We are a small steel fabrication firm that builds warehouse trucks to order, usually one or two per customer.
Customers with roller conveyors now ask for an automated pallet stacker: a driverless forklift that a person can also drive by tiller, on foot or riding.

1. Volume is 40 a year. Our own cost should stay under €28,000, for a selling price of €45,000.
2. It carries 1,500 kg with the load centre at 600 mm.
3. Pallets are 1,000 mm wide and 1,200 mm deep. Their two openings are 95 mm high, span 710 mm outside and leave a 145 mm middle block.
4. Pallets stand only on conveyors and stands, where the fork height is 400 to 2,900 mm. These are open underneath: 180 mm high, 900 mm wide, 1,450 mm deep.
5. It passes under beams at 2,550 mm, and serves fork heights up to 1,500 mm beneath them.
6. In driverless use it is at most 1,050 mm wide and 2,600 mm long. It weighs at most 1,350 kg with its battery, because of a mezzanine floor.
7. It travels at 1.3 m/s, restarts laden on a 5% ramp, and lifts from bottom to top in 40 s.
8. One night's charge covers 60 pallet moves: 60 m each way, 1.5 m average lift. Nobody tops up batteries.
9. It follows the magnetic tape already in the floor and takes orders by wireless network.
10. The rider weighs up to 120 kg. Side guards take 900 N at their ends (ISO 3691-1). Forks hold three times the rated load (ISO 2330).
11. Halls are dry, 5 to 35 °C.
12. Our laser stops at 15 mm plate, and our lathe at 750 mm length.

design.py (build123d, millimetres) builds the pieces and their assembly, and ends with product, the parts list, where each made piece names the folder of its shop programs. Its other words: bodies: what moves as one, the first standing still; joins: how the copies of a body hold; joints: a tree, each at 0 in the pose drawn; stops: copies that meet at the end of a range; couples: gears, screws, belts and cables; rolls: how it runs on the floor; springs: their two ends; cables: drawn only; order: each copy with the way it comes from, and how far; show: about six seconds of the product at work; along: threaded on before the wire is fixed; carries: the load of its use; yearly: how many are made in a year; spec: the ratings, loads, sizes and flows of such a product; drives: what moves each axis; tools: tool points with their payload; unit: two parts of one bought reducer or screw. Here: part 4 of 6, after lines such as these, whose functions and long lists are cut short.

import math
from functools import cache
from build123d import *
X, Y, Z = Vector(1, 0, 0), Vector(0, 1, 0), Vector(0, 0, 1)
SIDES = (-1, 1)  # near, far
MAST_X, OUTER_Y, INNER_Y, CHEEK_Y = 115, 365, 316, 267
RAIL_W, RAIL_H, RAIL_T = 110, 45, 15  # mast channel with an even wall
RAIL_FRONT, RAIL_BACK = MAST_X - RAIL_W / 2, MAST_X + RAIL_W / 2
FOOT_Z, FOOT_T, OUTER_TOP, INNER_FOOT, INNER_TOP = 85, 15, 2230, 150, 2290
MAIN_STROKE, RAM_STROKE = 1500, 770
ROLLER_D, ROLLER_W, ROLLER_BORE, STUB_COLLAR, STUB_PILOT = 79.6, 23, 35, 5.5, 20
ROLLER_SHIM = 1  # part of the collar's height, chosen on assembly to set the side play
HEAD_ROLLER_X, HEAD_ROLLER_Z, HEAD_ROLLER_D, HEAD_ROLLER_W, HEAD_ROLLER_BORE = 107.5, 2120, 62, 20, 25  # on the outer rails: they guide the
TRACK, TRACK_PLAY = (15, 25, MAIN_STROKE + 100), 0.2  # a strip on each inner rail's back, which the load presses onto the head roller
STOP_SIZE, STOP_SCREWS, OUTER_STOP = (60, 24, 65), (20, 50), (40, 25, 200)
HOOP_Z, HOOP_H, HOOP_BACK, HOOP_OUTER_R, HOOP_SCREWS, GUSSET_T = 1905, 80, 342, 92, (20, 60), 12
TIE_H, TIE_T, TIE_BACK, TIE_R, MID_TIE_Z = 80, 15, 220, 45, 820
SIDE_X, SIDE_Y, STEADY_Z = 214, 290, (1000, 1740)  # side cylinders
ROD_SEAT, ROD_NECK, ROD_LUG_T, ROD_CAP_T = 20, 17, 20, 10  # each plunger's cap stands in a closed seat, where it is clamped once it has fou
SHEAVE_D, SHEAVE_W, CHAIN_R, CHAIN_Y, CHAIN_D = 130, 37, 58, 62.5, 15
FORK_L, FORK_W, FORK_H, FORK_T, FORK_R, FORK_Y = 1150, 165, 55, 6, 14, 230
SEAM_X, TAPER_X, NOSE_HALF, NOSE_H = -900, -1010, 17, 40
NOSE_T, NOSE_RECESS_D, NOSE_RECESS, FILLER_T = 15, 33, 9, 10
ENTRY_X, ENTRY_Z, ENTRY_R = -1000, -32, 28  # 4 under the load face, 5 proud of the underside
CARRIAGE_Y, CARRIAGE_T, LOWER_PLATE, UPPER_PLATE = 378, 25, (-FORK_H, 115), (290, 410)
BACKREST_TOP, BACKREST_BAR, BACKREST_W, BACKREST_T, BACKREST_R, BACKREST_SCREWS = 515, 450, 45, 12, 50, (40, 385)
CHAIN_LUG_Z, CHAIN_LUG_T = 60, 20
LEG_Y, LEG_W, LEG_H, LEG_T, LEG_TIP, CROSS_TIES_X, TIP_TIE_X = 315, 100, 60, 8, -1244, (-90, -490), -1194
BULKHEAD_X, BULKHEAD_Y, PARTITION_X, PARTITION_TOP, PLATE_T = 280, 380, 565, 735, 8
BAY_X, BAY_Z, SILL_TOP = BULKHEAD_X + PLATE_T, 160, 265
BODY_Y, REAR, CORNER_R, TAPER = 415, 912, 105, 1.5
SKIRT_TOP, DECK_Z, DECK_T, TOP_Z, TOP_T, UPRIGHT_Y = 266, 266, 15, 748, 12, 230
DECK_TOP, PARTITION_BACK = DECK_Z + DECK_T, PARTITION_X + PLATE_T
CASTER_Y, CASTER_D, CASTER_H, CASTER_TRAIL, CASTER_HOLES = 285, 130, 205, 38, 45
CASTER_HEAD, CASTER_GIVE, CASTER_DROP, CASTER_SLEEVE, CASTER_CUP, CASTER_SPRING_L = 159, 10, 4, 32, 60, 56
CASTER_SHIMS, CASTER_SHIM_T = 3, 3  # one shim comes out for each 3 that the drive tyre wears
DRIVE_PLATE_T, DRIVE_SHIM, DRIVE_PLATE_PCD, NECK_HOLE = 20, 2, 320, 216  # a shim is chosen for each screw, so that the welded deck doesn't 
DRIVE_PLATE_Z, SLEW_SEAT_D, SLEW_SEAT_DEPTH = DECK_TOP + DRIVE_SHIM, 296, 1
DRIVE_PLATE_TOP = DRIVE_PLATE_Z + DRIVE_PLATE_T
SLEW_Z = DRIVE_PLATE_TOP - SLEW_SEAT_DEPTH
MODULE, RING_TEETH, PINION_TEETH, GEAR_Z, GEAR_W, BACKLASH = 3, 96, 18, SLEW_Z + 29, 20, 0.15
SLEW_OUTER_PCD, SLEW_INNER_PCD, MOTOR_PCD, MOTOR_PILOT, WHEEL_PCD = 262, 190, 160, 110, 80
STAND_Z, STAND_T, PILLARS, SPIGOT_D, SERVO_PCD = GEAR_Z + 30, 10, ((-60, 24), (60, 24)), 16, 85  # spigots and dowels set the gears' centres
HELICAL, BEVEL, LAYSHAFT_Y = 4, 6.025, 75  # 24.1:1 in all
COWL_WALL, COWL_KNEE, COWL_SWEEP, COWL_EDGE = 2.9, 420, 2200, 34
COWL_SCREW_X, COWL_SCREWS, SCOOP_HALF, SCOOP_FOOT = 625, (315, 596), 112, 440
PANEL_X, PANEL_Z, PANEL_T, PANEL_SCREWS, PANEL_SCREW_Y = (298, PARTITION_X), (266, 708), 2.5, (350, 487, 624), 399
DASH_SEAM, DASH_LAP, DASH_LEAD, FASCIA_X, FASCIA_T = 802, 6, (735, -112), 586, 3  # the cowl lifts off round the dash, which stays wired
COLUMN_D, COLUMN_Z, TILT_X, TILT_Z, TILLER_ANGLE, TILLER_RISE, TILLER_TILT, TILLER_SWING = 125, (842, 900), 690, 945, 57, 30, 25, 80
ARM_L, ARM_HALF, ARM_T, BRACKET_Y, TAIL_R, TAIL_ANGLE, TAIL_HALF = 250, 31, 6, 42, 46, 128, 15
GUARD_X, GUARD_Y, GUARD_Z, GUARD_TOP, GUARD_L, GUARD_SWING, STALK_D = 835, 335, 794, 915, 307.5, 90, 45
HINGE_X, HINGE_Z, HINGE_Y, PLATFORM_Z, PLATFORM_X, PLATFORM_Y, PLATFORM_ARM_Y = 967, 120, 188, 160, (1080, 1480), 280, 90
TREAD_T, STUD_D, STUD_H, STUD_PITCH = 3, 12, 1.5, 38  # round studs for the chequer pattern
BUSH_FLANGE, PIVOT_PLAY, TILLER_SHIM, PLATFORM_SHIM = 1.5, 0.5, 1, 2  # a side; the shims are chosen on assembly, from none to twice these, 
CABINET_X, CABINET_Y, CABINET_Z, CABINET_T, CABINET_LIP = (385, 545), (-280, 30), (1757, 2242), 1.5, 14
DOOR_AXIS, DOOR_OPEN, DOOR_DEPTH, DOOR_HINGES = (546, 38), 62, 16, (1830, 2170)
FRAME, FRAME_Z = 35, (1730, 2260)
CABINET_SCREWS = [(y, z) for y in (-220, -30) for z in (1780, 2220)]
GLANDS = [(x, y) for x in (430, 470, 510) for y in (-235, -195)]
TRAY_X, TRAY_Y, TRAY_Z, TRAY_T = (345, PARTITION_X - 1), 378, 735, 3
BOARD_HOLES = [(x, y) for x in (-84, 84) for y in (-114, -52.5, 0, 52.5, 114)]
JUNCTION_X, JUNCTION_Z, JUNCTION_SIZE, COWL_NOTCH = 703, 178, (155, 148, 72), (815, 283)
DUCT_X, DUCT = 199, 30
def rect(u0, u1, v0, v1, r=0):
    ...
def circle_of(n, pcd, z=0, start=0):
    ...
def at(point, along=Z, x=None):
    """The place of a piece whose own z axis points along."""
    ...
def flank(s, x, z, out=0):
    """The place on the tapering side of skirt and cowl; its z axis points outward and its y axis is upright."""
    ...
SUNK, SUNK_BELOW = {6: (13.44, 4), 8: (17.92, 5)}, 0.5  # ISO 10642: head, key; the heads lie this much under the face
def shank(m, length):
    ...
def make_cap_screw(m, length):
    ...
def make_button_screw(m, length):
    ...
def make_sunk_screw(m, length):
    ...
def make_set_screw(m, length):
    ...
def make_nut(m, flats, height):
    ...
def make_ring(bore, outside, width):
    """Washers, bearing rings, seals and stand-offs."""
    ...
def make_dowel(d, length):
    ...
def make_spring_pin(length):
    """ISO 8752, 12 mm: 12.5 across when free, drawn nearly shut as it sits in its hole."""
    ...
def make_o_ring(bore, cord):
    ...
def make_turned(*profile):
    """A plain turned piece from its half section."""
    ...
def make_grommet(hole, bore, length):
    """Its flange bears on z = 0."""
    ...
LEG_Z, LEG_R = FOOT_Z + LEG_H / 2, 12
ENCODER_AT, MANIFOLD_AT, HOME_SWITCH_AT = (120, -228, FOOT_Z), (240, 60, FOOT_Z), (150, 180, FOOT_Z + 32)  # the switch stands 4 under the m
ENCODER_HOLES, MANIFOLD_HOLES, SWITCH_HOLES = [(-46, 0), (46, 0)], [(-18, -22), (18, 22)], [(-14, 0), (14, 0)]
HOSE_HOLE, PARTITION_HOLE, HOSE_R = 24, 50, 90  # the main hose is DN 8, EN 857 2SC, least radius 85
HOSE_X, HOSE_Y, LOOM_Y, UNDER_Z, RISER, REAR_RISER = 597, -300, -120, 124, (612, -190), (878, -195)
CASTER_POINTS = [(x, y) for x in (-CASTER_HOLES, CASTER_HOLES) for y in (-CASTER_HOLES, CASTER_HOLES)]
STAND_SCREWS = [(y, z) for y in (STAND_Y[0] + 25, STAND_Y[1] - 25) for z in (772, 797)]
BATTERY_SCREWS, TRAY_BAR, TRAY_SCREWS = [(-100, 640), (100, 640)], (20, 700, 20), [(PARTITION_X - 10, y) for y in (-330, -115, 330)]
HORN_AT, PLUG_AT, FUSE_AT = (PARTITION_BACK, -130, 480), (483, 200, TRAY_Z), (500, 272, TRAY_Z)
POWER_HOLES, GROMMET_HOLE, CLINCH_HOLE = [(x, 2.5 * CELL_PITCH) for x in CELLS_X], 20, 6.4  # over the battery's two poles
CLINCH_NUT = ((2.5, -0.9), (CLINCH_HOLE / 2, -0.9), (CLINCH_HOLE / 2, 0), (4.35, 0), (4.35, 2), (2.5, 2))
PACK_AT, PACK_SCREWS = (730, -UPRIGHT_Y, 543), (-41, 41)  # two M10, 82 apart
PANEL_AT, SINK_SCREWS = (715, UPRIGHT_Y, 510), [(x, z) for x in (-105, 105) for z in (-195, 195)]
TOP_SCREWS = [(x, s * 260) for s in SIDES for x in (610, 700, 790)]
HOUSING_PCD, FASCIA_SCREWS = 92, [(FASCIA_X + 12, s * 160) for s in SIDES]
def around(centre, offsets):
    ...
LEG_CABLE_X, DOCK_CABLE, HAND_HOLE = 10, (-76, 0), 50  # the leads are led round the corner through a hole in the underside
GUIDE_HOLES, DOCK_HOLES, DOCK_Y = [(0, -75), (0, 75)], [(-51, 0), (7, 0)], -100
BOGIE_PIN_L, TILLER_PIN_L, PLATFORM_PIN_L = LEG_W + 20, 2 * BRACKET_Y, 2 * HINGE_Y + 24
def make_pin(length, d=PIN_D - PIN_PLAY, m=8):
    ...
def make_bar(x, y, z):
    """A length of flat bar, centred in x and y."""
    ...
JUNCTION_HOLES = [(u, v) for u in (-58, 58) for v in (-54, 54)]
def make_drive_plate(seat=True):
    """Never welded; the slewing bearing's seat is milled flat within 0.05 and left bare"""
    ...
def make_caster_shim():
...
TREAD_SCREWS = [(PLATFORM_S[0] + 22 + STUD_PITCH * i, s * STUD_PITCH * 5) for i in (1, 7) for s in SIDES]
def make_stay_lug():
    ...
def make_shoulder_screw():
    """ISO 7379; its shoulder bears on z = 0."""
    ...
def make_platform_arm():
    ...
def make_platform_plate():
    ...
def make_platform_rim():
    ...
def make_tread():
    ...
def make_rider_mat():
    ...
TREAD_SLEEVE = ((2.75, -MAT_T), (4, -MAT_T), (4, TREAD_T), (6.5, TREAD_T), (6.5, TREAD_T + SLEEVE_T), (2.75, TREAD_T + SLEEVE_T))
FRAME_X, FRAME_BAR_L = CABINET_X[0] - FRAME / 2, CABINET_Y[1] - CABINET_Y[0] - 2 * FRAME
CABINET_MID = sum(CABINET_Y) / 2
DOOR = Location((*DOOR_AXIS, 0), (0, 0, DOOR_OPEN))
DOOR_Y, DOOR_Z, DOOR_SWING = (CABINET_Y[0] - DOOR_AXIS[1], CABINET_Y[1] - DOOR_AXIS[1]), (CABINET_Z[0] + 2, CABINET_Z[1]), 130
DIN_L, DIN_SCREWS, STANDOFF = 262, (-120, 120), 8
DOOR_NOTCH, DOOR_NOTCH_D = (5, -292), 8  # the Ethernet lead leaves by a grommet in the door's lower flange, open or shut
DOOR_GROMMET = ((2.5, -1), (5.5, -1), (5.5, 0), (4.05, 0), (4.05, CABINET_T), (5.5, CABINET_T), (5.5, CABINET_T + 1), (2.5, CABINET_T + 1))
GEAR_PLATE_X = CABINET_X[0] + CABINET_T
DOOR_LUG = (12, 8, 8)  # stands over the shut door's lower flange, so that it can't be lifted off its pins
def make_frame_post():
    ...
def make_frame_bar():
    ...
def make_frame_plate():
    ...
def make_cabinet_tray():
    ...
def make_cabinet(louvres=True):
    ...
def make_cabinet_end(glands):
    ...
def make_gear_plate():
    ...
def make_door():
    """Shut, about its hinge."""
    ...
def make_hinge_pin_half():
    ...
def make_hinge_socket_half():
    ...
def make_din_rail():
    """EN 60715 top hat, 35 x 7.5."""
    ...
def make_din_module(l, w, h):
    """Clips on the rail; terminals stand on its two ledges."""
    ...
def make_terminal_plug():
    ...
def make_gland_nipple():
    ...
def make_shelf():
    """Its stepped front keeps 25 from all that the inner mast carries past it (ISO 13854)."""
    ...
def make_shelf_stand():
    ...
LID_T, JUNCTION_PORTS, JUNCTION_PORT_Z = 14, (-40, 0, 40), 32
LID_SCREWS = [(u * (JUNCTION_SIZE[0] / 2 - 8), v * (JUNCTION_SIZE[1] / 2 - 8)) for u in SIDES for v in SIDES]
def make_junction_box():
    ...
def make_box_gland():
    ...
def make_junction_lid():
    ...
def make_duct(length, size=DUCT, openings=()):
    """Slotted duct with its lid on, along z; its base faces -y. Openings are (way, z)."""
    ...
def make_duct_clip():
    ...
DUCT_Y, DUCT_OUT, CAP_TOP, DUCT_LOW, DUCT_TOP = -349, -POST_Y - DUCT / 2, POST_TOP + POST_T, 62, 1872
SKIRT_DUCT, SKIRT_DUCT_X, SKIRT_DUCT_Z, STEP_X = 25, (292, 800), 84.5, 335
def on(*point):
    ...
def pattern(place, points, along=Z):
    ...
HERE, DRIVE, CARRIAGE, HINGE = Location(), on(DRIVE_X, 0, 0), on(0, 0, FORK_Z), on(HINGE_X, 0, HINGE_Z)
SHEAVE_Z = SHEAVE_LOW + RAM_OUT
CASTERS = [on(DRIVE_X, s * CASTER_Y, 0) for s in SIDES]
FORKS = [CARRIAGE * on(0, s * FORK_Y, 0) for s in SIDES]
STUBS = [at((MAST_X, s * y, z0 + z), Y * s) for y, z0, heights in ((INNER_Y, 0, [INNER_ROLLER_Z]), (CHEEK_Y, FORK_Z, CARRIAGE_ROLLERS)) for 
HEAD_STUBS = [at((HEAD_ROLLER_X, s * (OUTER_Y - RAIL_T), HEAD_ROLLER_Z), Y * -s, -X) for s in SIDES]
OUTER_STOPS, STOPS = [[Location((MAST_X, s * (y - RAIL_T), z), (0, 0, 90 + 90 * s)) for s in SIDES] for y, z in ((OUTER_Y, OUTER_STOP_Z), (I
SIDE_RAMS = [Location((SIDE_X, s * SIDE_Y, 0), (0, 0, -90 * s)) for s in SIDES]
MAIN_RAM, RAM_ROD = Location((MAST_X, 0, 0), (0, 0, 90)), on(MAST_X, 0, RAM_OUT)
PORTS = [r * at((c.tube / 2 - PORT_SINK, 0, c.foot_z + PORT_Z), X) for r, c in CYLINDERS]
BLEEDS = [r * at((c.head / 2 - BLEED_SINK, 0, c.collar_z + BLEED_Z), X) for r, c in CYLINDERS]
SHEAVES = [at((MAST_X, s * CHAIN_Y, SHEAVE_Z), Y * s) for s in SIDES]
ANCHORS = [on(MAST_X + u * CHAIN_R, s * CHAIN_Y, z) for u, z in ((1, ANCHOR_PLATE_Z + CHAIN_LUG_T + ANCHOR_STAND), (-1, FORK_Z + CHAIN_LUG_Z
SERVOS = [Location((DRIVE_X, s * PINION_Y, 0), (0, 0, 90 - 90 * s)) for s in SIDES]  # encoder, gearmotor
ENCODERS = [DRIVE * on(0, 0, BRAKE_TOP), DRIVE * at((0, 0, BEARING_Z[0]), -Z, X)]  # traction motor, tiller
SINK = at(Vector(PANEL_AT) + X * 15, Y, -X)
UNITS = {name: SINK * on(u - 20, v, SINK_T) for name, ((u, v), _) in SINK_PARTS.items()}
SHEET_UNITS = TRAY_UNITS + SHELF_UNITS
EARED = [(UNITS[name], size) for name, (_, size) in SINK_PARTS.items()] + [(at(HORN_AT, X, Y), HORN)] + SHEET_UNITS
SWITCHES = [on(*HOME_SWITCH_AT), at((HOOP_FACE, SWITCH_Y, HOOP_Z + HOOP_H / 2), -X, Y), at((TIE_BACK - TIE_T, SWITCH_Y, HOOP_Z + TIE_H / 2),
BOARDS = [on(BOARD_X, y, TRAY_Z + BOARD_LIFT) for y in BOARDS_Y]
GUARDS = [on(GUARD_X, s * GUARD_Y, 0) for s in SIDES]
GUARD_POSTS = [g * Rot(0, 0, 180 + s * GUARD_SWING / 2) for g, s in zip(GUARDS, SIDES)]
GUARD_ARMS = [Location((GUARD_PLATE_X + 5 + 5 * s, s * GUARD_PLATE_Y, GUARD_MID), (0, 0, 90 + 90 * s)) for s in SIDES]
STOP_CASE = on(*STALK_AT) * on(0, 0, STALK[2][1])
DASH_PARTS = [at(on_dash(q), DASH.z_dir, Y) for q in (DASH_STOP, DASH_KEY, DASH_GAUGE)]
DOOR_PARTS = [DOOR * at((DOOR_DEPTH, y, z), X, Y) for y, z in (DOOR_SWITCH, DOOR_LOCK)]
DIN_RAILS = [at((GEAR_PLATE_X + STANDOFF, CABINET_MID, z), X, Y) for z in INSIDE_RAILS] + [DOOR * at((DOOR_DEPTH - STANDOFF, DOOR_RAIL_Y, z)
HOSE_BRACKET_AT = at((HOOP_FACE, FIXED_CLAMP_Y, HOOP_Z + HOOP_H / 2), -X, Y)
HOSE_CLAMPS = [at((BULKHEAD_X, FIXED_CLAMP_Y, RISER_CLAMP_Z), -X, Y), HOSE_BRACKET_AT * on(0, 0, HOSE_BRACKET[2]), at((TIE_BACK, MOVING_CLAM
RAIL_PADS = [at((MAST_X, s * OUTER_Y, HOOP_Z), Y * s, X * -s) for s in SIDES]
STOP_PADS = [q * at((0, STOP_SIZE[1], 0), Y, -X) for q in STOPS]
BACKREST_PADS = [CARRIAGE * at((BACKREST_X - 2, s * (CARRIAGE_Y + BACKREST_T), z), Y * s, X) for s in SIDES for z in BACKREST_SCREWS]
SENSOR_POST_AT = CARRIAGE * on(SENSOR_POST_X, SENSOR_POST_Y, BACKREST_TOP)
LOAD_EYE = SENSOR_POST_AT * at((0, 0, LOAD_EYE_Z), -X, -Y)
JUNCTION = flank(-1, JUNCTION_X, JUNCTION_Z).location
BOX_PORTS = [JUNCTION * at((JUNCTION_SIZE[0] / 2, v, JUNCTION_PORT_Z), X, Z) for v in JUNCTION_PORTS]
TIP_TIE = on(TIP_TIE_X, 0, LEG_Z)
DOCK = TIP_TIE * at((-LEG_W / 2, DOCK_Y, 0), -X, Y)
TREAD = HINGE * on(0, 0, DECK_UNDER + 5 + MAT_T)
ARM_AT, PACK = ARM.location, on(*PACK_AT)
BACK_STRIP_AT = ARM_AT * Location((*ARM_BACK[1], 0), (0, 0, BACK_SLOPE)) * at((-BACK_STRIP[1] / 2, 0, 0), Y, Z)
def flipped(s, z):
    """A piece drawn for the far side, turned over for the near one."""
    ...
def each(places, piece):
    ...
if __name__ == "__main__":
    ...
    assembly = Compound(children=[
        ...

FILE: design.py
        *each([c * on(0, 0, CASTER_H + k * CASTER_SHIM_T) for c in CASTERS for k in range(CASTER_SHIMS)], make_caster_shim()),  # Caster shim
        *each(CASTERS, make_caster_plate()),  # Caster plate
        *each(CASTERS, make_turned(*CASTER_STEM)),  # Caster stem
        *each([c * on(0, 0, CASTER_HEAD) for c in CASTERS], make_caster_spring()),  # Caster spring
        *each(CASTERS, make_caster_fork()),  # Caster fork
        *each([c * at((CASTER_TRAIL, 0, CASTER_D / 2), Y) for c in CASTERS], make_turned(*CASTER_WHEEL)),  # Caster wheel
        *each([q for c in CASTERS for q in pattern(c, around((0, 0, CASTER_SEAT), CASTER_POINTS), -Z)], make_cap_screw(8, 25)),  # Caster screw with thread lock

        *each(pattern(DRIVE, circle_of(6, DRIVE_PLATE_PCD, DECK_TOP, 30)), make_ring(10.5, 30, DRIVE_SHIM)),  # Drive plate shim
        DRIVE * on(0, 0, DRIVE_PLATE_Z) * make_drive_plate(),  # Drive plate-1
        *each(pattern(DRIVE, circle_of(6, DRIVE_PLATE_PCD, DRIVE_PLATE_TOP, 30)), make_cap_screw(10, 35)),  # Drive plate screw with thread lock
        DRIVE * make_slewing_outer(),  # Slewing outer ring-1
        DRIVE * make_slewing_inner(),  # Slewing inner ring-1
        *each(pattern(DRIVE, circle_of(8, SLEW_OUTER_PCD, SLEW_Z + 16, 22.5)), make_cap_screw(8, 30)),  # Slewing screw
        *each(pattern(DRIVE, circle_of(2, SLEW_OUTER_PCD, SLEW_Z - 10)), make_dowel(8, 20)),  # Slewing dowel
        DRIVE * make_gearbox_case(),  # Gearbox case-1
        DRIVE * make_gearbox_input(),  # Gearbox input pinion-1
        DRIVE * on(0, LAYSHAFT_Y, 0) * make_gearbox_layshaft(),  # Gearbox layshaft-1
        DRIVE * at((0, 0, AXLE_Z), Y) * make_gearbox_output(),  # Gearbox output shaft-1
        DRIVE * at((0, 0, AXLE_Z), Y) * make_drive_wheel(),  # Drive wheel-1
        *each(pattern(DRIVE * at((0, 0, AXLE_Z), Y), circle_of(5, WHEEL_PCD, 8), -Z), make_cap_screw(10, 25)),  # Wheel screw with thread lock
        DRIVE * on(0, 0, GEAR_Z) * make_ring_gear(),  # Ring gear-1
        *each(pattern(DRIVE, circle_of(8, SLEW_INNER_PCD, MOTOR_Z, 22.5)), make_cap_screw(8, 60)),  # Ring gear screw
        DRIVE * Rot(0, 0, 180) * make_motor_stator(),  # Traction stator-1
        DRIVE * make_motor_rotor(),  # Traction rotor-1
        *each(pattern(DRIVE, circle_of(4, MOTOR_PCD, MOTOR_Z + 12, 45)), make_cap_screw(8, 30)),  # Motor screw

        DRIVE * on(0, 0, MOTOR_TOP) * make_brake_disc(),  # Brake disc-1
        DRIVE * Location((0, 0, MOTOR_TOP), (0, 0, 180)) * make_brake_body(),  # Brake-1
        *each(pattern(DRIVE, circle_of(3, 112, BRAKE_TOP)), make_cap_screw(6, 60)),  # Brake screw
        ENCODERS[0] * make_shaft_encoder(),  # Shaft encoder-1
        ENCODERS[0] * make_encoder_hub(),  # Shaft encoder hub-1
        ENCODERS[1] * make_shaft_encoder(),  # Tiller encoder-1
        ENCODERS[1] * make_encoder_hub(TILLER_FLAT),  # Tiller encoder hub-1
        *each([q * at((seat + 8, 0, HUB_SCREW_Z), X) for q, seat in zip(ENCODERS, (ENCODER_SHAFT_R, TILLER_FLAT))], make_set_screw(4, 8)),  # Hub set screw with thread lock
        *each(pattern(DRIVE, circle_of(2, ENCODER_PCD, BRAKE_TOP + 3)) + pattern(DRIVE, circle_of(2, ENCODER_PCD, BEARING_Z[0] - 3), -Z), make_cap_screw(4, 10)),  # Encoder screw with thread lock
        *each([q for v in SERVOS for q in pattern(v, around((0, 0, DRIVE_PLATE_TOP), PILLARS))], make_pillar()),  # Servo pillar
        *each([v * on(0, 0, STAND_Z) for v in SERVOS], make_servo_plate()),  # Servo plate
        SERVOS[0] * on(0, 0, STAND_Z + STAND_T) * make_servo_case(70),  # Steering encoder-1
        SERVOS[0] * on(0, 0, STAND_Z + STAND_T) * make_servo_shaft(),  # Steering encoder shaft-1
        SERVOS[1] * Location((0, 0, STAND_Z + STAND_T), (0, 0, 90)) * make_servo_case(205),  # Steering gearmotor-1
        SERVOS[1] * on(0, 0, STAND_Z + STAND_T) * make_servo_shaft(),  # Steering gearmotor shaft-1
        *each([q for v in SERVOS for q in pattern(v, circle_of(4, SERVO_PCD, STAND_Z + STAND_T + 8, 45))], make_cap_screw(6, 16)),  # Servo screw
        *each([v * on(0, 0, GEAR_Z - 1) for v in SERVOS], make_pinion()),  # Steering pinion
        *each([v * at((0, 0, GEAR_Z - 1), -Z) for v in SERVOS], make_ring(6.4, 26, 2)),  # Pinion washer
        *each([v * at((0, 0, GEAR_Z - 3), -Z) for v in SERVOS], make_button_screw(6, 16)),  # Pinion screw with thread lock

        *each([r * on(0, 0, SIDE.foot_z) for r in SIDE_RAMS], make_cylinder_foot(SIDE)),  # Side cylinder foot
        *each([r * on(0, 0, SIDE.barrel_z) for r in SIDE_RAMS], make_barrel(SIDE)),  # Side cylinder barrel
        *each([r * on(0, 0, SIDE.collar_z) for r in SIDE_RAMS], make_collar(SIDE)),  # Side cylinder collar
        *each([r * on(0, 0, SIDE.collar_z) for r in SIDE_RAMS], make_turned(*SIDE.stop_tube)),  # Side stop tube
        *each([r * on(0, 0, SIDE.gland_z) for r in SIDE_RAMS], make_gland(SIDE)),  # Side gland
        *each([r * on(0, 0, SIDE.gland_z + O_RING_Z) for r in SIDE_RAMS], make_o_ring(SIDE.thread - 4, 3)),  # Side O-ring
        *each([r * on(0, 0, SIDE.gland_z + BACK_UP_Z) for r in SIDE_RAMS], make_ring(*SIDE.back_up)),  # Side back-up ring
        *each([r * on(0, 0, SIDE.gland_z - GLAND_L) for r in SIDE_RAMS], make_ring(SIDE.rod - SEAL_LIP, SIDE.rod + 8 + SEAL_LIP, ROD_SEAL_H)),  # Side rod seal
        *each([r * on(0, 0, SIDE.gland_z + 9) for r in SIDE_RAMS], make_ring(SIDE.rod, SIDE.rod + 8.2, 7)),  # Side wiper
        *each([r * on(0, 0, SIDE.rod_z) for r in SIDE_RAMS], make_plunger(SIDE, 10)),  # Side plunger
        *each([r * on(0, 0, SIDE.guide_z) for r in SIDE_RAMS], make_guide(SIDE)),  # Side guide
        *each([r * at((0, 0, SIDE.guide_z + 16), -Z) for r in SIDE_RAMS], make_cap_screw(10, 35)),  # Side guide screw with thread lock
        *each([r * at((0, 0, FOOT_Z - FOOT_T), -Z) for r in SIDE_RAMS], make_cap_screw(10, 30)),  # Side cylinder screw
        *each([r * on(0, 0, HOOP_Z) for r in SIDE_RAMS], make_turned(*ROD_CAP)),  # Rod cap
        *each([r * on(0, 0, HOOP_Z + ROD_LUG_T) for r in SIDE_RAMS], make_ring(10.5, 32, 3)),  # Rod cap washer
        *each([r * on(0, 0, HOOP_Z + ROD_LUG_T + 3) for r in SIDE_RAMS], make_cap_screw(10, 55)),  # Rod cap screw with thread lock
        MAIN_RAM * on(0, 0, RAM.foot_z) * make_cylinder_foot(RAM),  # Ram foot-1
        MAIN_RAM * on(0, 0, RAM.barrel_z) * make_barrel(RAM),  # Ram barrel-1
        MAIN_RAM * on(0, 0, RAM.collar_z) * make_collar(RAM),  # Ram collar-1
        MAIN_RAM * on(0, 0, RAM.collar_z) * make_turned(*RAM.stop_tube),  # Ram stop tube-1
        MAIN_RAM * on(0, 0, RAM.gland_z) * make_gland(RAM),  # Ram gland-1
        MAIN_RAM * on(0, 0, RAM.gland_z + O_RING_Z) * make_o_ring(RAM.thread - 4, 3),  # Ram O-ring-1
        MAIN_RAM * on(0, 0, RAM.gland_z + BACK_UP_Z) * make_ring(*RAM.back_up),  # Ram back-up ring-1
        MAIN_RAM * on(0, 0, RAM.gland_z - GLAND_L) * make_ring(RAM.rod - SEAL_LIP, RAM.rod + 8 + SEAL_LIP, ROD_SEAL_H),  # Ram rod seal-1
        MAIN_RAM * on(0, 0, RAM.gland_z + 9) * make_ring(RAM.rod, RAM.rod + 8.2, 7),  # Ram wiper-1
        RAM_ROD * on(0, 0, RAM.rod_z) * make_plunger(RAM, 16),  # Ram plunger-1
        RAM_ROD * on(0, 0, RAM.guide_z) * make_guide(RAM),  # Ram guide-1
        RAM_ROD * at((0, 0, RAM.guide_z + 16), -Z) * make_cap_screw(12, 40),  # Ram guide screw with thread lock-1
        MAIN_RAM * at((0, 0, INNER_FOOT - 15), -Z) * make_cap_screw(12, 30),  # Ram foot screw-1
        *each(PORTS, make_ring(14.7, 22, PORT_SEAL_T)),  # Port seal
        *each([q * on(0, 0, PORT_SEAL_T) for q in PORTS], make_burst_valve()),  # Burst valve
        *each(BLEEDS, make_ring(4.2, 8, 1)),  # Bleed seal
        *each([q * on(0, 0, 1) for q in BLEEDS], make_cap_screw(4, 6)),  # Bleed screw
        on(*MANIFOLD_AT) * make_manifold(),  # Manifold-1
        *each(pattern(on(0, 0, 54), around(MANIFOLD_AT, MANIFOLD_HOLES)), make_cap_screw(6, 65)),  # Manifold screw

        *each([Location((MAST_X, s * INNER_Y, 0), (0, 0, 90 + 90 * s)) for s in SIDES], make_inner_rail()),  # Inner rail
        *each([on(HEAD_ROLLER_X + (HEAD_ROLLER_D + TRACK[0]) / 2 + TRACK_PLAY, s * (INNER_Y + TRACK[1] / 2), HEAD_ROLLER_Z - (MAIN_STROKE + TRACK[2]) / 2) for s in SIDES], make_bar(*TRACK)),  # Track strip
        HERE * make_mast_base(),  # Mast base-1
        on(RAIL_BACK + TIE_T / 2, 0, INNER_FOOT) * make_bar(*BOTTOM_TIE),  # Bottom tie-1
        *each([on(0, 0, z) for z in (MID_TIE_Z, HOOP_Z)], make_inner_tie()),  # Inner tie
        *each([flipped(s, HOOP_Z + ROD_LUG_T / 2) * on(SIDE_X, SIDE_Y, 0) for s in SIDES], make_rod_lug()),  # Rod lug
        on(0, 0, ANCHOR_PLATE_Z) * make_anchor_plate(),  # Anchor plate-1
        *each(pattern(HERE, around((0, 0, ANCHOR_PLATE_Z - ANCHOR_SHIM), ANCHOR_SCREWS)), make_ring(8.4, 16, ANCHOR_SHIM)),  # Anchor plate shim
        *each(pattern(HERE, around((0, 0, ANCHOR_PLATE_Z + CHAIN_LUG_T), ANCHOR_SCREWS)), make_cap_screw(8, 35)),  # Anchor plate screw
        *each(STUBS, make_stub()),  # Roller stub
        *each([q * on(0, 0, STUB_COLLAR - ROLLER_SHIM) for q in STUBS], make_ring(35.1, 45, ROLLER_SHIM)),  # Roller shim
        *each([q * on(0, 0, STUB_COLLAR) for q in STUBS], make_ring(ROLLER_BORE, 50, ROLLER_W)),  # Mast roller inner ring
        *each([q * on(0, 0, STUB_COLLAR) for q in STUBS], make_turned(*roller_ring(50, ROLLER_D, ROLLER_W, 2))),  # Mast roller
        *each([q * on(0, 0, STUB_END) for q in STUBS], make_turned(*THRUST_PAD)),  # Thrust pad
        *each(HEAD_STUBS, make_head_stub()),  # Head stub
        *each([q * on(0, 0, HEAD_FLANGE_T) for q in HEAD_STUBS], make_ring(25.1, 35, ROLLER_SHIM)),  # Head roller shim
        *each([q * on(0, 0, HEAD_COLLAR) for q in HEAD_STUBS], make_ring(HEAD_ROLLER_BORE, 38, HEAD_ROLLER_W)),  # Head roller inner ring
        *each([q * on(0, 0, HEAD_COLLAR) for q in HEAD_STUBS], make_turned(*roller_ring(38, HEAD_ROLLER_D, HEAD_ROLLER_W, 1))),  # Head roller
        *each([q * on(0, 0, HEAD_END) for q in HEAD_STUBS], make_turned(*HEAD_PAD)),  # Head thrust pad
        *each([q * on(0, 0, end + 5 - SUNK_BELOW) for stubs, end in ((STUBS, STUB_END), (HEAD_STUBS, HEAD_END)) for q in stubs], make_sunk_screw(6, 16)),  # Thrust pad screw with thread lock
        *each([at((MAST_X, s * OUTER_Y, HEAD_ROLLER_Z + z), Y * s) for s in SIDES for z in HEAD_STUB_SCREWS], make_button_screw(8, 22)),  # Head stub screw with thread lock
        *each(OUTER_STOPS, make_outer_stop()),  # Outer stop
        *each(STOPS, make_stop_block()),  # Mast stop
        *each([q * at((0, SUNK_BELOW - RAIL_T, z), -Y) for q in STOPS for z in STOP_SCREWS], make_sunk_screw(8, 35)),  # Mast stop screw
        HERE * make_hoop(),  # Hoop-1
        *each([on(RAIL_BACK, s * (OUTER_Y - GUSSET_T / 2), HOOP_Z + HOOP_H) for s in SIDES], make_hoop_gusset(UPPER_GUSSET)),  # Hoop gusset
        *each([on(RAIL_BACK, s * (OUTER_Y - GUSSET_T / 2), HOOP_Z) for s in SIDES], make_hoop_gusset(LOWER_GUSSET)),  # Lower hoop gusset
        *each(RAIL_PADS, make_screwed_pad(*RAIL_PAD)),  # Rail pad
        *each([q * on(0, v, PAD_T) for q in RAIL_PADS for v in RAIL_PAD_SCREWS], make_button_screw(8, 40)),  # Rail pad screw
        *each(STOP_PADS, make_screwed_pad(*STOP_PAD)),  # Stop pad
        *each([q * on(0, v, PAD_T) for q in STOP_PADS for v in STOP_PAD_SCREWS], make_button_screw(4, 10)),  # Stop pad screw
        HOSE_BRACKET_AT * make_hose_bracket(),  # Hose bracket-1
        *each(HOSE_CLAMPS, make_hose_clamp()),  # Hose clamp
        *each([q * on(0, 0, CLAMP_SEAT) for q in HOSE_CLAMPS], make_cap_screw(6, 40)),  # Hose clamp screw
        on(MAST_X, 0, SHEAVE_Z) * make_crosshead(),  # Crosshead-1
        on(MAST_X, 0, SHEAVE_Z - 45 + 16) * make_turned((0, 0), *shank(16, 40)),  # Crosshead stud with thread lock-1
        at((MAST_X, 0, SHEAVE_Z), Y) * make_pin(SHEAVE_PIN_L, SHEAVE_PIN_D, 10),  # Sheave pin-1
        *each(SHEAVES, make_turned(*SHEAVE)),  # Sheave
        *each([q * on(0, 0, z) for q in SHEAVES for z in SHEAVE_BEARINGS], make_ring(25, 37, 17)),  # Sheave bearing inner ring
        *each([q * on(0, 0, z) for q in SHEAVES for z in SHEAVE_BEARINGS], make_ring(37.1, 62, 17)),  # Sheave bearing outer ring
        *each([q * on(0, 0, z - SHEAVE_WEB) for q in SHEAVES for z in SHEAVE_BEARINGS], make_turned(*SPACER)),  # Sheave spacer
        *each([q * on(0, 0, SHEAVE_W / 2) for q in SHEAVES], make_ring(10.5, 32, 3)),  # Sheave washer
        *each([q * on(0, 0, SHEAVE_W / 2 + 3) for q in SHEAVES], make_cap_screw(10, 20)),  # Sheave screw with thread lock
        *each(ANCHORS, make_anchor()),  # Chain anchor
        *each([q * at((0, -12, ANCHOR_PIN_Z), Y) for q in ANCHORS], make_anchor_pin()),  # Chain pin
        *each([q * on(0, 0, -ANCHOR_STAND - z) for z in (0, CHAIN_LUG_T + NUT_H, CHAIN_LUG_T + 2 * NUT_H) for q in ANCHORS], make_nut(16, 24, NUT_H)),  # Anchor nut

        CARRIAGE * make_carriage_plate(LOWER_PLATE, BACKREST_SCREWS[0]),  # Lower carriage plate-1
        CARRIAGE * make_carriage_plate(UPPER_PLATE, BACKREST_SCREWS[1]),  # Upper carriage plate-1
        *each([CARRIAGE * on(0, s * (CHEEK_Y - 7.5), 0) for s in SIDES], make_cheek()),  # Carriage cheek
        *each([CARRIAGE * on(0, s * CHAIN_Y, CHAIN_LUG_Z) for s in SIDES], make_chain_lug()),  # Chain lug
        *each(FORKS, make_fork()),  # Fork
        *each(FORKS, make_fork_tip()),  # Fork tip
        *each([f * Location((TAPER_X + 3 - FILLER_T / 2, 0, 0), (0, 0, 90 - 90 * s)) for f in FORKS for s in SIDES], make_tip_filler()),  # Fork tip filler
        *each([f * on(-FORK_RIB[0] / 2, s * RIB_Y, -FORK_T - FORK_RIB[2]) for f in FORKS for s in SIDES], make_bar(*FORK_RIB)),  # Fork rib
        *each([f * on(-FORK_SOLE[0] / 2, 0, -FORK_T - FORK_RIB[2] - FORK_SOLE[2]) for f in FORKS], make_bar(*FORK_SOLE)),  # Fork sole
        *each(FORKS, make_fork_nose()),  # Fork nose
        *each([f * at((NOSE_RECESS - FORK_L, 0, PHOTOCELL_Z), -X) for f in FORKS], make_photocell()),  # Fork photocell
        *each([f * on(ENTRY_X, 0, -FORK_T) for f in FORKS], make_entry_bracket()),  # Entry roller bracket
        *each([f * at((ENTRY_X, 0, ENTRY_Z), Y) for f in FORKS], make_turned(*ENTRY_WHEEL)),  # Entry roller
        *each([q for f in FORKS for q in pattern(f, around((ENTRY_X, 0, -FORK_T - 4), ENTRY_HOLES), -Z)], make_button_screw(6, 10)),  # Entry roller screw with thread lock
        CARRIAGE * make_backrest(),  # Backrest-1
        CARRIAGE * on(BACKREST_X, 0, BACKREST_BAR - 5) * make_bar(*BACKREST_RAIL),  # Backrest rail-1
        *each([CARRIAGE * on(BACKREST_X, y, BACKREST_BAR + 3) for y in (-225, -75, 75, 225)], make_bar(*BACKREST_POST)),  # Backrest post
        *each(BACKREST_PADS, make_backrest_pad()),  # Backrest pad
        *each([q * on(0, 0, BACKREST_PAD[2]) for q in BACKREST_PADS], make_cap_screw(12, 40)),  # Backrest screw
        SENSOR_POST_AT * make_sensor_post(),  # Sensor post-1
        LOAD_EYE * make_photocell_bracket(),  # Load photocell bracket-1
        LOAD_EYE * make_load_photocell(),  # Load photocell-1
        *each(pattern(LOAD_EYE, around((0, 0, LOAD_EYE_T), LOAD_EYE_SCREWS)), make_button_screw(4, 25)),  # Load photocell screw
        CARRIAGE * at((WIRE_AT[0], 15 - CHEEK_Y, 120), Y) * make_turned(*WIRE_EYE),  # Wire eye-1
        CARRIAGE * at((WIRE_AT[0], 27 - CHEEK_Y, 120), Y) * make_cap_screw(6, 25),  # Wire eye screw-1

        PACK * make_pump_block(),  # Pump block-1
        PACK * make_oil_tank(),  # Oil tank-1
        PACK * make_pump_motor(),  # Pump motor-1
        PACK * make_lowering_valve(),  # Lowering valve-1
        PACK * at((PUMP_PORT[0], -30, 0), -X) * make_flow_regulator(),  # Flow regulator-1
        PACK * at(PUMP_PORT, -X, -Z) * make_hose_elbow(),  # Hose elbow-1
        *each([PACK * at((u, PLATE_T, 0), Y) for u in PACK_SCREWS], make_cap_screw(10, 25)),  # Power pack screw
        SINK * make_heat_sink_plate(),  # Controller plate-1
        *each(pattern(SINK, around((0, 0, SINK_T), SINK_SCREWS)), make_button_screw(6, 16)),  # Controller plate screw
        UNITS["traction"] * make_unit(SINK_PARTS["traction"][1], 5, sockets=SOCKETS["traction"]),  # Traction controller-1
        UNITS["steering"] * make_unit(SINK_PARTS["steering"][1], 4, sockets=SOCKETS["steering"]),  # Steering controller-1
        UNITS["contactor"] * make_unit(SINK_PARTS["contactor"][1], 2, sockets=SOCKETS["contactor"]),  # Main contactor-1
        UNITS["fuse"] * make_unit(FUSES, 2),  # Steering fuse-1
        UNITS["control"] * make_unit(FUSES, 2),  # Control fuse-1
        at(HORN_AT, X, Y) * make_unit(HORN),  # Horn-1
        TRAY_UNITS[0][0] * make_unit(PLUG),  # Battery socket-1
        on(*PLUG_AT) * on(-PLUG[1] / 2, 0, 0) * make_battery_plug(),  # Battery plug-1
        on(*FUSE_AT) * make_unit(FUSES, 2),  # Fuse block-1
        on(*FUSE_AT) * make_fuse_cover(),  # Fuse cover-1
        on(*BLUE_BOX_AT) * make_unit(BLUE_BOX, fins=10),  # Wireless bridge-1
        on(*BLUE_BOX_AT) * on(*ANTENNA_AT) * make_turned(*ANTENNA),  # Antenna-1
        SHELF_UNITS[1][0] * make_unit(COMPUTER),  # Navigation computer-1
        *each([q for place, size in EARED for q in pattern(place, around((0, 0, EAR_T), ears(size)))], make_cap_screw(5, 12)),  # Unit screw
        *each([q for place, size in SHEET_UNITS for q in pattern(place, around((0, 0, -TRAY_T), ears(size)), -Z)]
              + [at((PANEL_X[1] - PANEL_T, s * PANEL_SCREW_Y, z), -X) for s in SIDES for z in PANEL_SCREWS], make_turned(*CLINCH_NUT)),  # Clinch nut
        HERE * make_battery(),  # Battery-1
        *each([at((BULKHEAD_X, y, z), -X) for y, z in BATTERY_SCREWS], make_cap_screw(10, 25)),  # Battery screw
        HERE * make_board_tray(),  # Board tray-1
        *each(pattern(HERE, around((0, 0, TRAY_Z), TRAY_SCREWS)), make_button_screw(6, 12)),  # Tray screw
        *each([*pattern(HERE, around((0, 0, TRAY_Z), POWER_HOLES)), on(*REAR_RISER, DECK_TOP), DOCK * on(*DOCK_CABLE, 0), at((LEG_CABLE_X, -LEG_Y - LEG_W / 2, LEG_Z), -Y),
               at(on_dash(DASH_LEAD), DASH.z_dir)], make_grommet(GROMMET_HOLE, 12, 13)),  # Grommet
        on(HOSE_X, HOSE_Y, DECK_TOP) * make_grommet(HOSE_HOLE, 15, DECK_T + 2),  # Hose grommet-1
        *each([at((PARTITION_BACK, y, UNDER_Z), X) for y in (HOSE_Y, LOOM_Y)], make_grommet(PARTITION_HOLE, 42, PLATE_T + 2)),  # Partition grommet
        *each([q for b in BOARDS for q in pattern(b, around((0, 0, -12), BOARD_HOLES))], make_ring(3, 4.2, 12)),  # Board stand-off
        *each(BOARDS, make_board()),  # Interface board
        *each([q for b in BOARDS for q in pattern(b, around((0, 0, 1.6), BOARD_HOLES))], make_button_screw(3, 8)),  # Board screw
        on(*ENCODER_AT) * make_draw_wire(),  # Height encoder-1
        *each(pattern(on(0, 0, 5), around(ENCODER_AT, ENCODER_HOLES)), make_cap_screw(6, 16)),  # Height encoder screw
        SWITCHES[0] * make_switch(),  # Home switch-1
        *each(SWITCHES[1:], make_switch()),  # Sensor distributor
        *each([q for place in SWITCHES for q in pattern(place, around((0, 0, 6), SWITCH_HOLES))], make_cap_screw(5, 16)),  # Switch screw
        *each([at((LEG_TIP - 6, s * LEG_Y, LEG_Z), -X) for s in SIDES], make_barrel_sensor()),  # Leg tip sensor
        TIP_TIE * on(0, 0, -LEG_H / 2) * make_guide_sensor(),  # Guide sensor-1
        DOCK * make_dock_switch(),  # Dock switch-1
        DOCK * at(DOCK_ROLLER_AT, Y) * make_turned(*DOCK_ROLLER),  # Dock switch roller-1
        *each(pattern(TIP_TIE, around((0, 0, -LEG_H / 2 - 4), GUIDE_HOLES), -Z) + pattern(DOCK, around((0, 0, 4), DOCK_HOLES)), make_cap_screw(5, 12)),  # Tip sensor screw

        HERE * make_top_plate(),  # Top plate-1
        *each(pattern(HERE, around((0, 0, TOP_FACE), TOP_SCREWS)), make_cap_screw(8, 20)),  # Top plate screw
        *each(pattern(DRIVE, circle_of(4, HOUSING_PCD, HOUSING_TOP, 45)), make_cap_screw(8, 25)),  # Housing screw
        HERE * make_fascia(),  # Dash fascia-1
        *each(pattern(HERE, around((0, 0, TOP_FACE + FASCIA_T), FASCIA_SCREWS)), make_button_screw(5, 12)),  # Fascia screw
        HERE * make_dash_cover(),  # Dash cover-1
        HERE * make_cowl(),  # Cowl-1
        *each([flank(s, COWL_SCREW_X, z).location for s in SIDES for z in COWL_SCREWS], make_turned(*COWL_SLEEVE)),  # Cowl sleeve

        *each([flank(s, COWL_SCREW_X, z, SLEEVE_T).location for s in SIDES for z in COWL_SCREWS], make_button_screw(6, 12)),  # Cowl screw
        *each([flipped(s, sum(PANEL_Z) / 2) for s in SIDES], make_side_panel()),  # Side panel
        *each([at((PARTITION_BACK, s * PANEL_SCREW_Y, z), X) for s in SIDES for z in PANEL_SCREWS], make_button_screw(5, 16)),  # Panel screw
        DASH_PARTS[0] * make_disconnect(),  # Disconnect switch-1
        *each([DASH_PARTS[0] * on(u, 0, -COWL_WALL) for u in DISCONNECT_SCREWS], make_button_screw(5, 12)),  # Disconnect screw
        DASH_PARTS[0] * on(0, 0, 6) * make_turned(*MUSHROOM),  # Disconnect mushroom-1
        DASH_PARTS[1] * make_ring(22.2, 30, GASKET_T),  # Key switch gasket-1
        DASH_PARTS[1] * on(0, 0, GASKET_SET) * make_panel_device(22, 30, 10, 45 + GASKET_SET),  # Key switch-1
        DASH_PARTS[1] * on(0, 0, GASKET_SET + 10) * make_key(),  # Key-1
        DASH_PARTS[2] * make_ring(48.2, 58, GASKET_T),  # Gauge gasket-1
        DASH_PARTS[2] * on(0, 0, GASKET_SET) * make_panel_device(48, 58, 8, 45 + GASKET_SET),  # Battery gauge-1
        DASH_PARTS[2] * on(0, 0, -DASH_UNDER - 6) * make_ring(48, 60, 6),  # Gauge nut-1
        *each([DASH_PARTS[1] * on(0, 0, -DASH_UNDER - 6)] + [q * on(0, 0, -CABINET_T - 6) for q in DOOR_PARTS], make_nut(22, 27, 6)),  # Panel nut

        DRIVE * make_tiller_housing(),  # Tiller housing-1
        DRIVE * make_tiller_shaft(),  # Tiller shaft-1
        DRIVE * on(0, 0, BEARING_Z[0] - 1.2) * make_ring(23.9, 32, 1.2),  # Tiller circlip-1
        *each([DRIVE * on(0, 0, z) for z in BEARING_Z], make_ring(25, 33.6, 15)),  # Bearing inner ring
        *each([DRIVE * on(0, 0, z) for z in BEARING_Z], make_ring(33.7, 52, 15)),  # Bearing outer ring
        DRIVE * on(0, 0, HIGH) * make_ring(53.5, 60, 4),  # Swing friction washer-1
        DRIVE * at((-12, 0, SWING_PIN_Z), -X, Y) * make_spring_pin(35),  # Swing pin-1
        *each(pattern(DRIVE, around((0, 0, TOP_FACE), SWING_STOPS)), make_spring_pin(40)),  # Swing stop
        DRIVE * on(*COLUMN_DOWEL, 840) * make_dowel(COLUMN_DOWEL_D, 20),  # Column dowel-1
        DRIVE * make_column(),  # Tiller column-1
        *each(pattern(DRIVE, around((0, 0, 864), COLUMN_SCREWS)), make_cap_screw(6, 25)),  # Column screw
        on(0, 4 - BRACKET_Y, 0) * make_tiller_bracket(),  # Tiller bracket-1
        on(0, BRACKET_Y - 4, 0) * make_tiller_bracket(switch=True),  # Tiller switch bracket-1
        at(TILT_SWITCH_AT, Y) * make_tilt_switch(),  # Tilt switch-1
        *each([at((x, -45, z), Y) for x, z in TAIL_PINS], make_dowel(10, 90)),  # Tilt stop
        at((TILT_X, 0, TILT_Z), Y) * make_pin(TILLER_PIN_L),  # Tiller pin-1
        *each([ARM_AT * on(0, 0, s * (ARM_HALF - ARM_T / 2)) for s in SIDES], make_arm_cheek()),  # Tiller arm cheek
        ARM_AT * make_arm_front(),  # Tiller arm front-1
        BACK_STRIP_AT * make_bar(*BACK_STRIP),  # Tiller arm back-1
        *each([ARM_AT] + [HINGE * at((0, s * (TUBE_HALF - ARM_HALF), 0), Y) for s in SIDES], make_turned(*BOSS)),  # Pivot boss
        *each([ARM_AT * at((0, 0, s * (ARM_HALF - 20)), Z * s) for s in SIDES] + [HINGE * at((0, s * (TUBE_HALF - 20), 0), Y * s) for s in SIDES], make_turned(*BUSH)),  # Pivot bush
        *each([at((TILT_X, s * (ARM_HALF + BUSH_FLANGE), TILT_Z), Y * s) for s in SIDES], make_ring(20.1, 28, TILLER_SHIM)),  # Tiller shim
        *each([HINGE * at((0, s * (TUBE_HALF + BUSH_FLANGE), 0), Y * s) for s in SIDES], make_ring(20.1, 28, PLATFORM_SHIM)),  # Platform shim
        strut(SPRING_ENDS) * make_gas_spring(SPRING_ENDS, rod=6, tube=15, pin=8, width=SPRING_EYE_W, barrel=104, neck=14),  # Gas spring-1
        at(SPRING_ENDS[0] - Y * 40, Y) * make_dowel(8, 80),  # Spring foot pin-1
        at(SPRING_ENDS[1] - Y * 30, Y) * make_dowel(8, 60),  # Spring head pin-1
        *each([at(SPRING_ENDS[0], Y * s) for s in SIDES], make_turned(*FOOT_SPACER)),  # Spring foot spacer
        *each([at(SPRING_ENDS[1], Y * s) for s in SIDES], make_turned(*HEAD_SPACER)),  # Spring head spacer
        ARM_AT * make_tiller_head(),  # Tiller head-1
        ARM_AT * make_belly_switch(),  # Belly switch-1
        *each([ARM_AT * at((340, 27, s * 118), Y) for s in SIDES], make_turned(*SPEED_KNOB)),  # Speed knob
        *each([ARM_AT * at((334, 27, s * 84), Y, X) for s in SIDES], make_lift_button()),  # Lift button
        *each([ARM_AT * at((s, 22, 0), Y) for s in HEAD_SCREWS], make_button_screw(6, 16)),  # Tiller head screw

        *each(GUARD_POSTS, make_guard_post()),  # Guard post
        *each([q for g in GUARD_POSTS for q in pattern(g, around((0, 0, GUARD_Z - GUARD_FLANGE_T), GUARD_STOPS))], make_dowel(12, 20)),  # Guard stop
        *each([q for g in GUARD_POSTS for q in pattern(g, circle_of(2, GUARD_DOWEL_PCD, TOP_FACE - 10, 90))], make_dowel(10, 20)),  # Guard dowel
        *each([g * on(0, 0, GUARD_Z) for g in GUARDS], make_guard_finger()),  # Guard finger
        *each([g * on(-MAGNET_R, 0, GUARD_Z - 10) for g in GUARDS], make_turned(*rect(0, 5, 0, 10))),  # Guard magnet
        *each([on(*q) for q in GUARD_SWITCHES], make_reed_switch()),  # Guard switch
        *each([q for point in GUARD_SWITCHES for q in pattern(on(0, 0, 6), around(point, SWITCH_HOLES))], make_button_screw(5, 16)),  # Guard switch screw
        *each([g * on(0, 0, GUARD_Z + FINGER_T) for g in GUARDS], make_ring(30, 40, GUARD_TOP - GUARD_Z - FINGER_T)),  # Guard sleeve
        *each(GUARD_ARMS, make_guard_arm()),  # Guard arm
        *each([at((x, -BRACKET_Y, z), -Y) for x, z in BRACKET_SCREWS] + [q * at(GUARD_END_SCREW, -Y) for q in GUARD_ARMS], make_button_screw(5, 8)),  # Blanking screw
        *each([on(GUARD_PLATE_X - CUSHION_T, s * (GUARD_Y - GUARD_L + CUSHION_L / 2), GUARD_MID) for s in SIDES], make_guard_panel(CUSHION_T, 8, CUSHION_L)),  # Guard cushion
        *each([on(GUARD_PLATE_X + 10, s * (GUARD_PLATE_Y + 1), GUARD_MID) for s in SIDES], make_guard_panel(20, 8)),  # Guard pad
        *each([g * on(0, 0, GUARD_CAP_Z - GUARD_WASHER_T) for g in GUARDS], make_ring(30.2, 40, GUARD_WASHER_T)),  # Guard friction washer
        *each([g * on(0, 0, GUARD_CAP_Z) for g in GUARDS], make_turned(*GUARD_CAP)),  # Guard cap
        *each([g * on(0, 0, GUARD_CAP_Z + 5) for g in GUARDS], make_cap_screw(12, 180)),  # Guard screw
        on(*STALK_AT) * make_stalk(),  # Stop stalk-1
        STOP_CASE * make_stop_case(),  # Stop button case-1
        STOP_CASE * STOP_FACE.location * make_turned((0, 0), (22, 0), (22, 8, 4), (0, 11)),  # Stop button-1
        on(*STALK_AT) * at((-22.45, 0, 95), -X) * make_set_screw(6, 10),  # Stalk set screw-1

        HINGE * at((0, -TUBE_HALF, 0), Y) * make_ring(36, TUBE_D, 2 * TUBE_HALF),  # Platform tube-1
        *each([HINGE * on(0, s * PLATFORM_ARM_Y, 0) for s in SIDES], make_platform_arm()),  # Platform arm
        HINGE * on(65, 0, ARM_TOP - 8) * make_bar(*TONGUE),  # Platform tongue-1
        HINGE * on(0, 0, DECK_UNDER) * make_platform_plate(),  # Platform plate-1
        HINGE * on(0, 0, DECK_UNDER - RIM_H) * make_platform_rim(),  # Platform rim-1
        TREAD * make_tread(),  # Platform tread-1
        TREAD * make_rider_mat(),  # Rider sensor-1
        *each(pattern(TREAD, around((0, 0, 0), TREAD_SCREWS)), make_turned(*TREAD_SLEEVE)),  # Tread sleeve
        *each(pattern(TREAD, around((0, 0, TREAD_T + SLEEVE_T), TREAD_SCREWS)), make_button_screw(5, 20)),  # Tread screw
        HINGE * at((0, 0, 0), Y) * make_pin(PLATFORM_PIN_L),  # Platform pin-1
        HINGE * on(0, STAY_Y + 6, 0) * make_stay_lug(),  # Platform spring lug-1
        strut(STAY) * make_gas_spring(STAY, rod=8, tube=18, pin=10, width=11.6, barrel=150, neck=26),  # Platform gas spring-1
        *each([at((q.X, STAY_Y, q.Z), -Y) for q in STAY], make_shoulder_screw()),  # Shoulder screw with thread lock

        HERE * make_frame_plate(),  # Frame plate-1
        *each([on(FRAME_X, CABINET_MID + s * (FRAME_BAR_L + FRAME) / 2, 0) for s in SIDES], make_frame_post()),  # Frame post
        *each([on(FRAME_X, CABINET_MID, z) for _, z in CABINET_SCREWS[:2]], make_frame_bar()),  # Frame bar
        HERE * make_cabinet_tray(),  # Cabinet tray-1
        *each([at((HOOP_BACK + PLATE_T, y, z), X) for y, z in FRAME_SCREWS], make_cap_screw(10, 20)),  # Frame screw
        HERE * make_cabinet(),  # Cabinet-1
        on(0, 0, CABINET_Z[0]) * make_cabinet_end(glands=True),  # Cabinet floor-1
        on(0, 0, CABINET_Z[1] - CABINET_T) * make_cabinet_end(glands=False),  # Cabinet roof-1
        on(CABINET_X[1] + DOOR_LUG[0] / 2, CABINET_Y[1] - 9, DOOR_Z[0] + 4) * make_bar(*DOOR_LUG),  # Door lug-1
        HERE * make_gear_plate(),  # Gear plate-1
        *each([at((GEAR_PLATE_X + 2, y, z), X) for y, z in CABINET_SCREWS], make_button_screw(6, 12)),  # Cabinet screw
        *each(pattern(HERE, around((0, 0, CABINET_Z[0]), GLANDS), -Z), make_gland_nipple()),  # Cable gland
        *each(pattern(HERE, around((0, 0, CABINET_Z[0] + CABINET_T), GLANDS)), make_nut(16, 22, 5)),  # Gland nut
        DOOR * make_door(),  # Cabinet door-1
        DOOR * on(*DOOR_NOTCH, DOOR_Z[0]) * make_turned(*DOOR_GROMMET),  # Door grommet-1
        *each([on(*DOOR_AXIS, z) for z in DOOR_HINGES], make_hinge_pin_half()),  # Door hinge pin
        *each([DOOR * on(0, 0, z) for z in DOOR_HINGES], make_hinge_socket_half()),  # Door hinge socket
        *each([r * on(u, 0, -STANDOFF) for r in DIN_RAILS for u in DIN_SCREWS], make_ring(4, 7.1, STANDOFF)),  # Rail stand-off
        *each(DIN_RAILS, make_din_rail()),  # DIN rail
        *each([r * on(u, 0, 1) for r in DIN_RAILS for u in DIN_SCREWS], make_button_screw(4, 8)),  # Rail screw
        DIN_RAILS[0] * on(-55, 0, 0) * make_din_module(90, 110, 62),  # Logic converter-1
        DIN_RAILS[0] * on(45, 0, 0) * make_din_module(45, 100, 62),  # Safety relay-1
        DIN_RAILS[0] * on(85, 0, 0) * make_din_module(22.5, 100, 62),  # Mat relay-1
        DIN_RAILS[1] * make_din_module(200, 56, 44),  # Terminal row-1
        DIN_RAILS[2] * on(-25, 0, 0) * make_din_module(160, 90, 72),  # Motion controller-1
        DIN_RAILS[3] * on(-5, 0, 0) * make_din_module(150, 130, 78),  # Vehicle controller-1
        *each([DIN_RAILS[3] * on(-5, s * 52, 0.62 * 78) for s in SIDES], make_terminal_plug()),  # Terminal plug
        DOOR_PARTS[0] * make_panel_device(22, 30, 14, 52),  # Mode switch-1
        DOOR_PARTS[1] * make_panel_device(22, 28, 6, 19),  # Door lock-1
        DOOR_PARTS[1] * on(0, -11, -22) * make_bar(18, 40, 3),  # Door lock cam-1

        HERE * make_shelf_stand(),  # Shelf stand-1
        HERE * make_shelf(),  # Shelf-1
        *each([at((BAY_X + 6, y, z), X) for y, z in STAND_SCREWS], make_cap_screw(8, 16)),  # Shelf screw
        JUNCTION * make_junction_box(),  # Junction box-1
        *each(BOX_PORTS, make_box_gland()),  # Box gland
        *each([q * on(0, 0, -9) for q in BOX_PORTS], make_nut(25, 32, 6)),  # Box gland nut
        JUNCTION * on(0, 0, JUNCTION_SIZE[2] - LID_T) * make_junction_lid(),  # Junction box lid-1
        *each(pattern(JUNCTION, around((0, 0, 3), JUNCTION_HOLES)), make_button_screw(5, 10)),  # Junction box screw
        *each(pattern(JUNCTION, around((0, 0, JUNCTION_SIZE[2] - LID_T + 8), LID_SCREWS)), make_button_screw(4, 20)),  # Lid screw
        at((DUCT_X, DUCT_Y, CAP_TOP + DUCT), Z, -Y) * make_duct(DUCT_TOP - CAP_TOP - DUCT),  # Mast duct-1
        on(DUCT_X, DUCT_Y, STEADY_Z[1] - 26) * make_duct_clip(),  # Duct clip-1
        at((DUCT_X, DUCT_Y + DUCT / 2, CAP_TOP + DUCT / 2), -Y, X) * make_duct(DUCT_Y - DUCT_OUT + DUCT, openings=[(Y, 20), (-Y, DUCT_Y - DUCT_OUT + 10)]),  # Shoulder duct-1
        at((DUCT_X, DUCT_OUT, DUCT_LOW), Z, -X) * make_duct(CAP_TOP - DUCT_LOW, openings=[(-X, 20), (X, 200)]),  # Post duct-1
        at((DUCT_X + DUCT / 2, DUCT_OUT, DUCT_LOW + DUCT / 2), X, Z) * make_duct(160, openings=[(-Y, STEP_X - DUCT_X - DUCT / 2)]),  # Step duct-1
        at((SKIRT_DUCT_X[0], -BODY_Y - SKIRT_DUCT / 2, SKIRT_DUCT_Z), X, Z) * make_duct(SKIRT_DUCT_X[1] - SKIRT_DUCT_X[0], SKIRT_DUCT, [(Y, STEP_X - SKIRT_DUCT_X[0])]),  # Skirt duct-1
        CARRIAGE * at((BACKREST_X, 272, BACKREST_TOP + DUCT / 2), -Y, X) * make_duct(560),  # Carriage duct-1
    ])


# Pieces

BLACK, YELLOW, GREY, ZINC, STEEL, DARK = "#1b1c1e paint", "#f2b105 paint", "#d2d4d4 paint", "zinc steel", "steel", "#202124 plastic"
S235, S355, DC01, C45, FREE, BRONZE, ALU = "mild steel S235", "structural steel S355", "steel DC01", "steel C45", "free-cutting steel 11SMnPb30", "phosphor bronze", "aluminium 5052-H32"
IRON, CRMO, MNCR = "ductile iron", "alloy steel 42CrMo4", "case-hardening steel 16MnCr5"


def made(material, finish, names, **more):
    return {name: {"folder": name.lower().replace(" ", "_").replace("-", "_"), "material": material, "finish": finish, **more} for name in names.split(", ")}


def standard(size, names, finish=ZINC):
    return {name: {"bought": size, "finish": finish} for name in names.split(", ")}
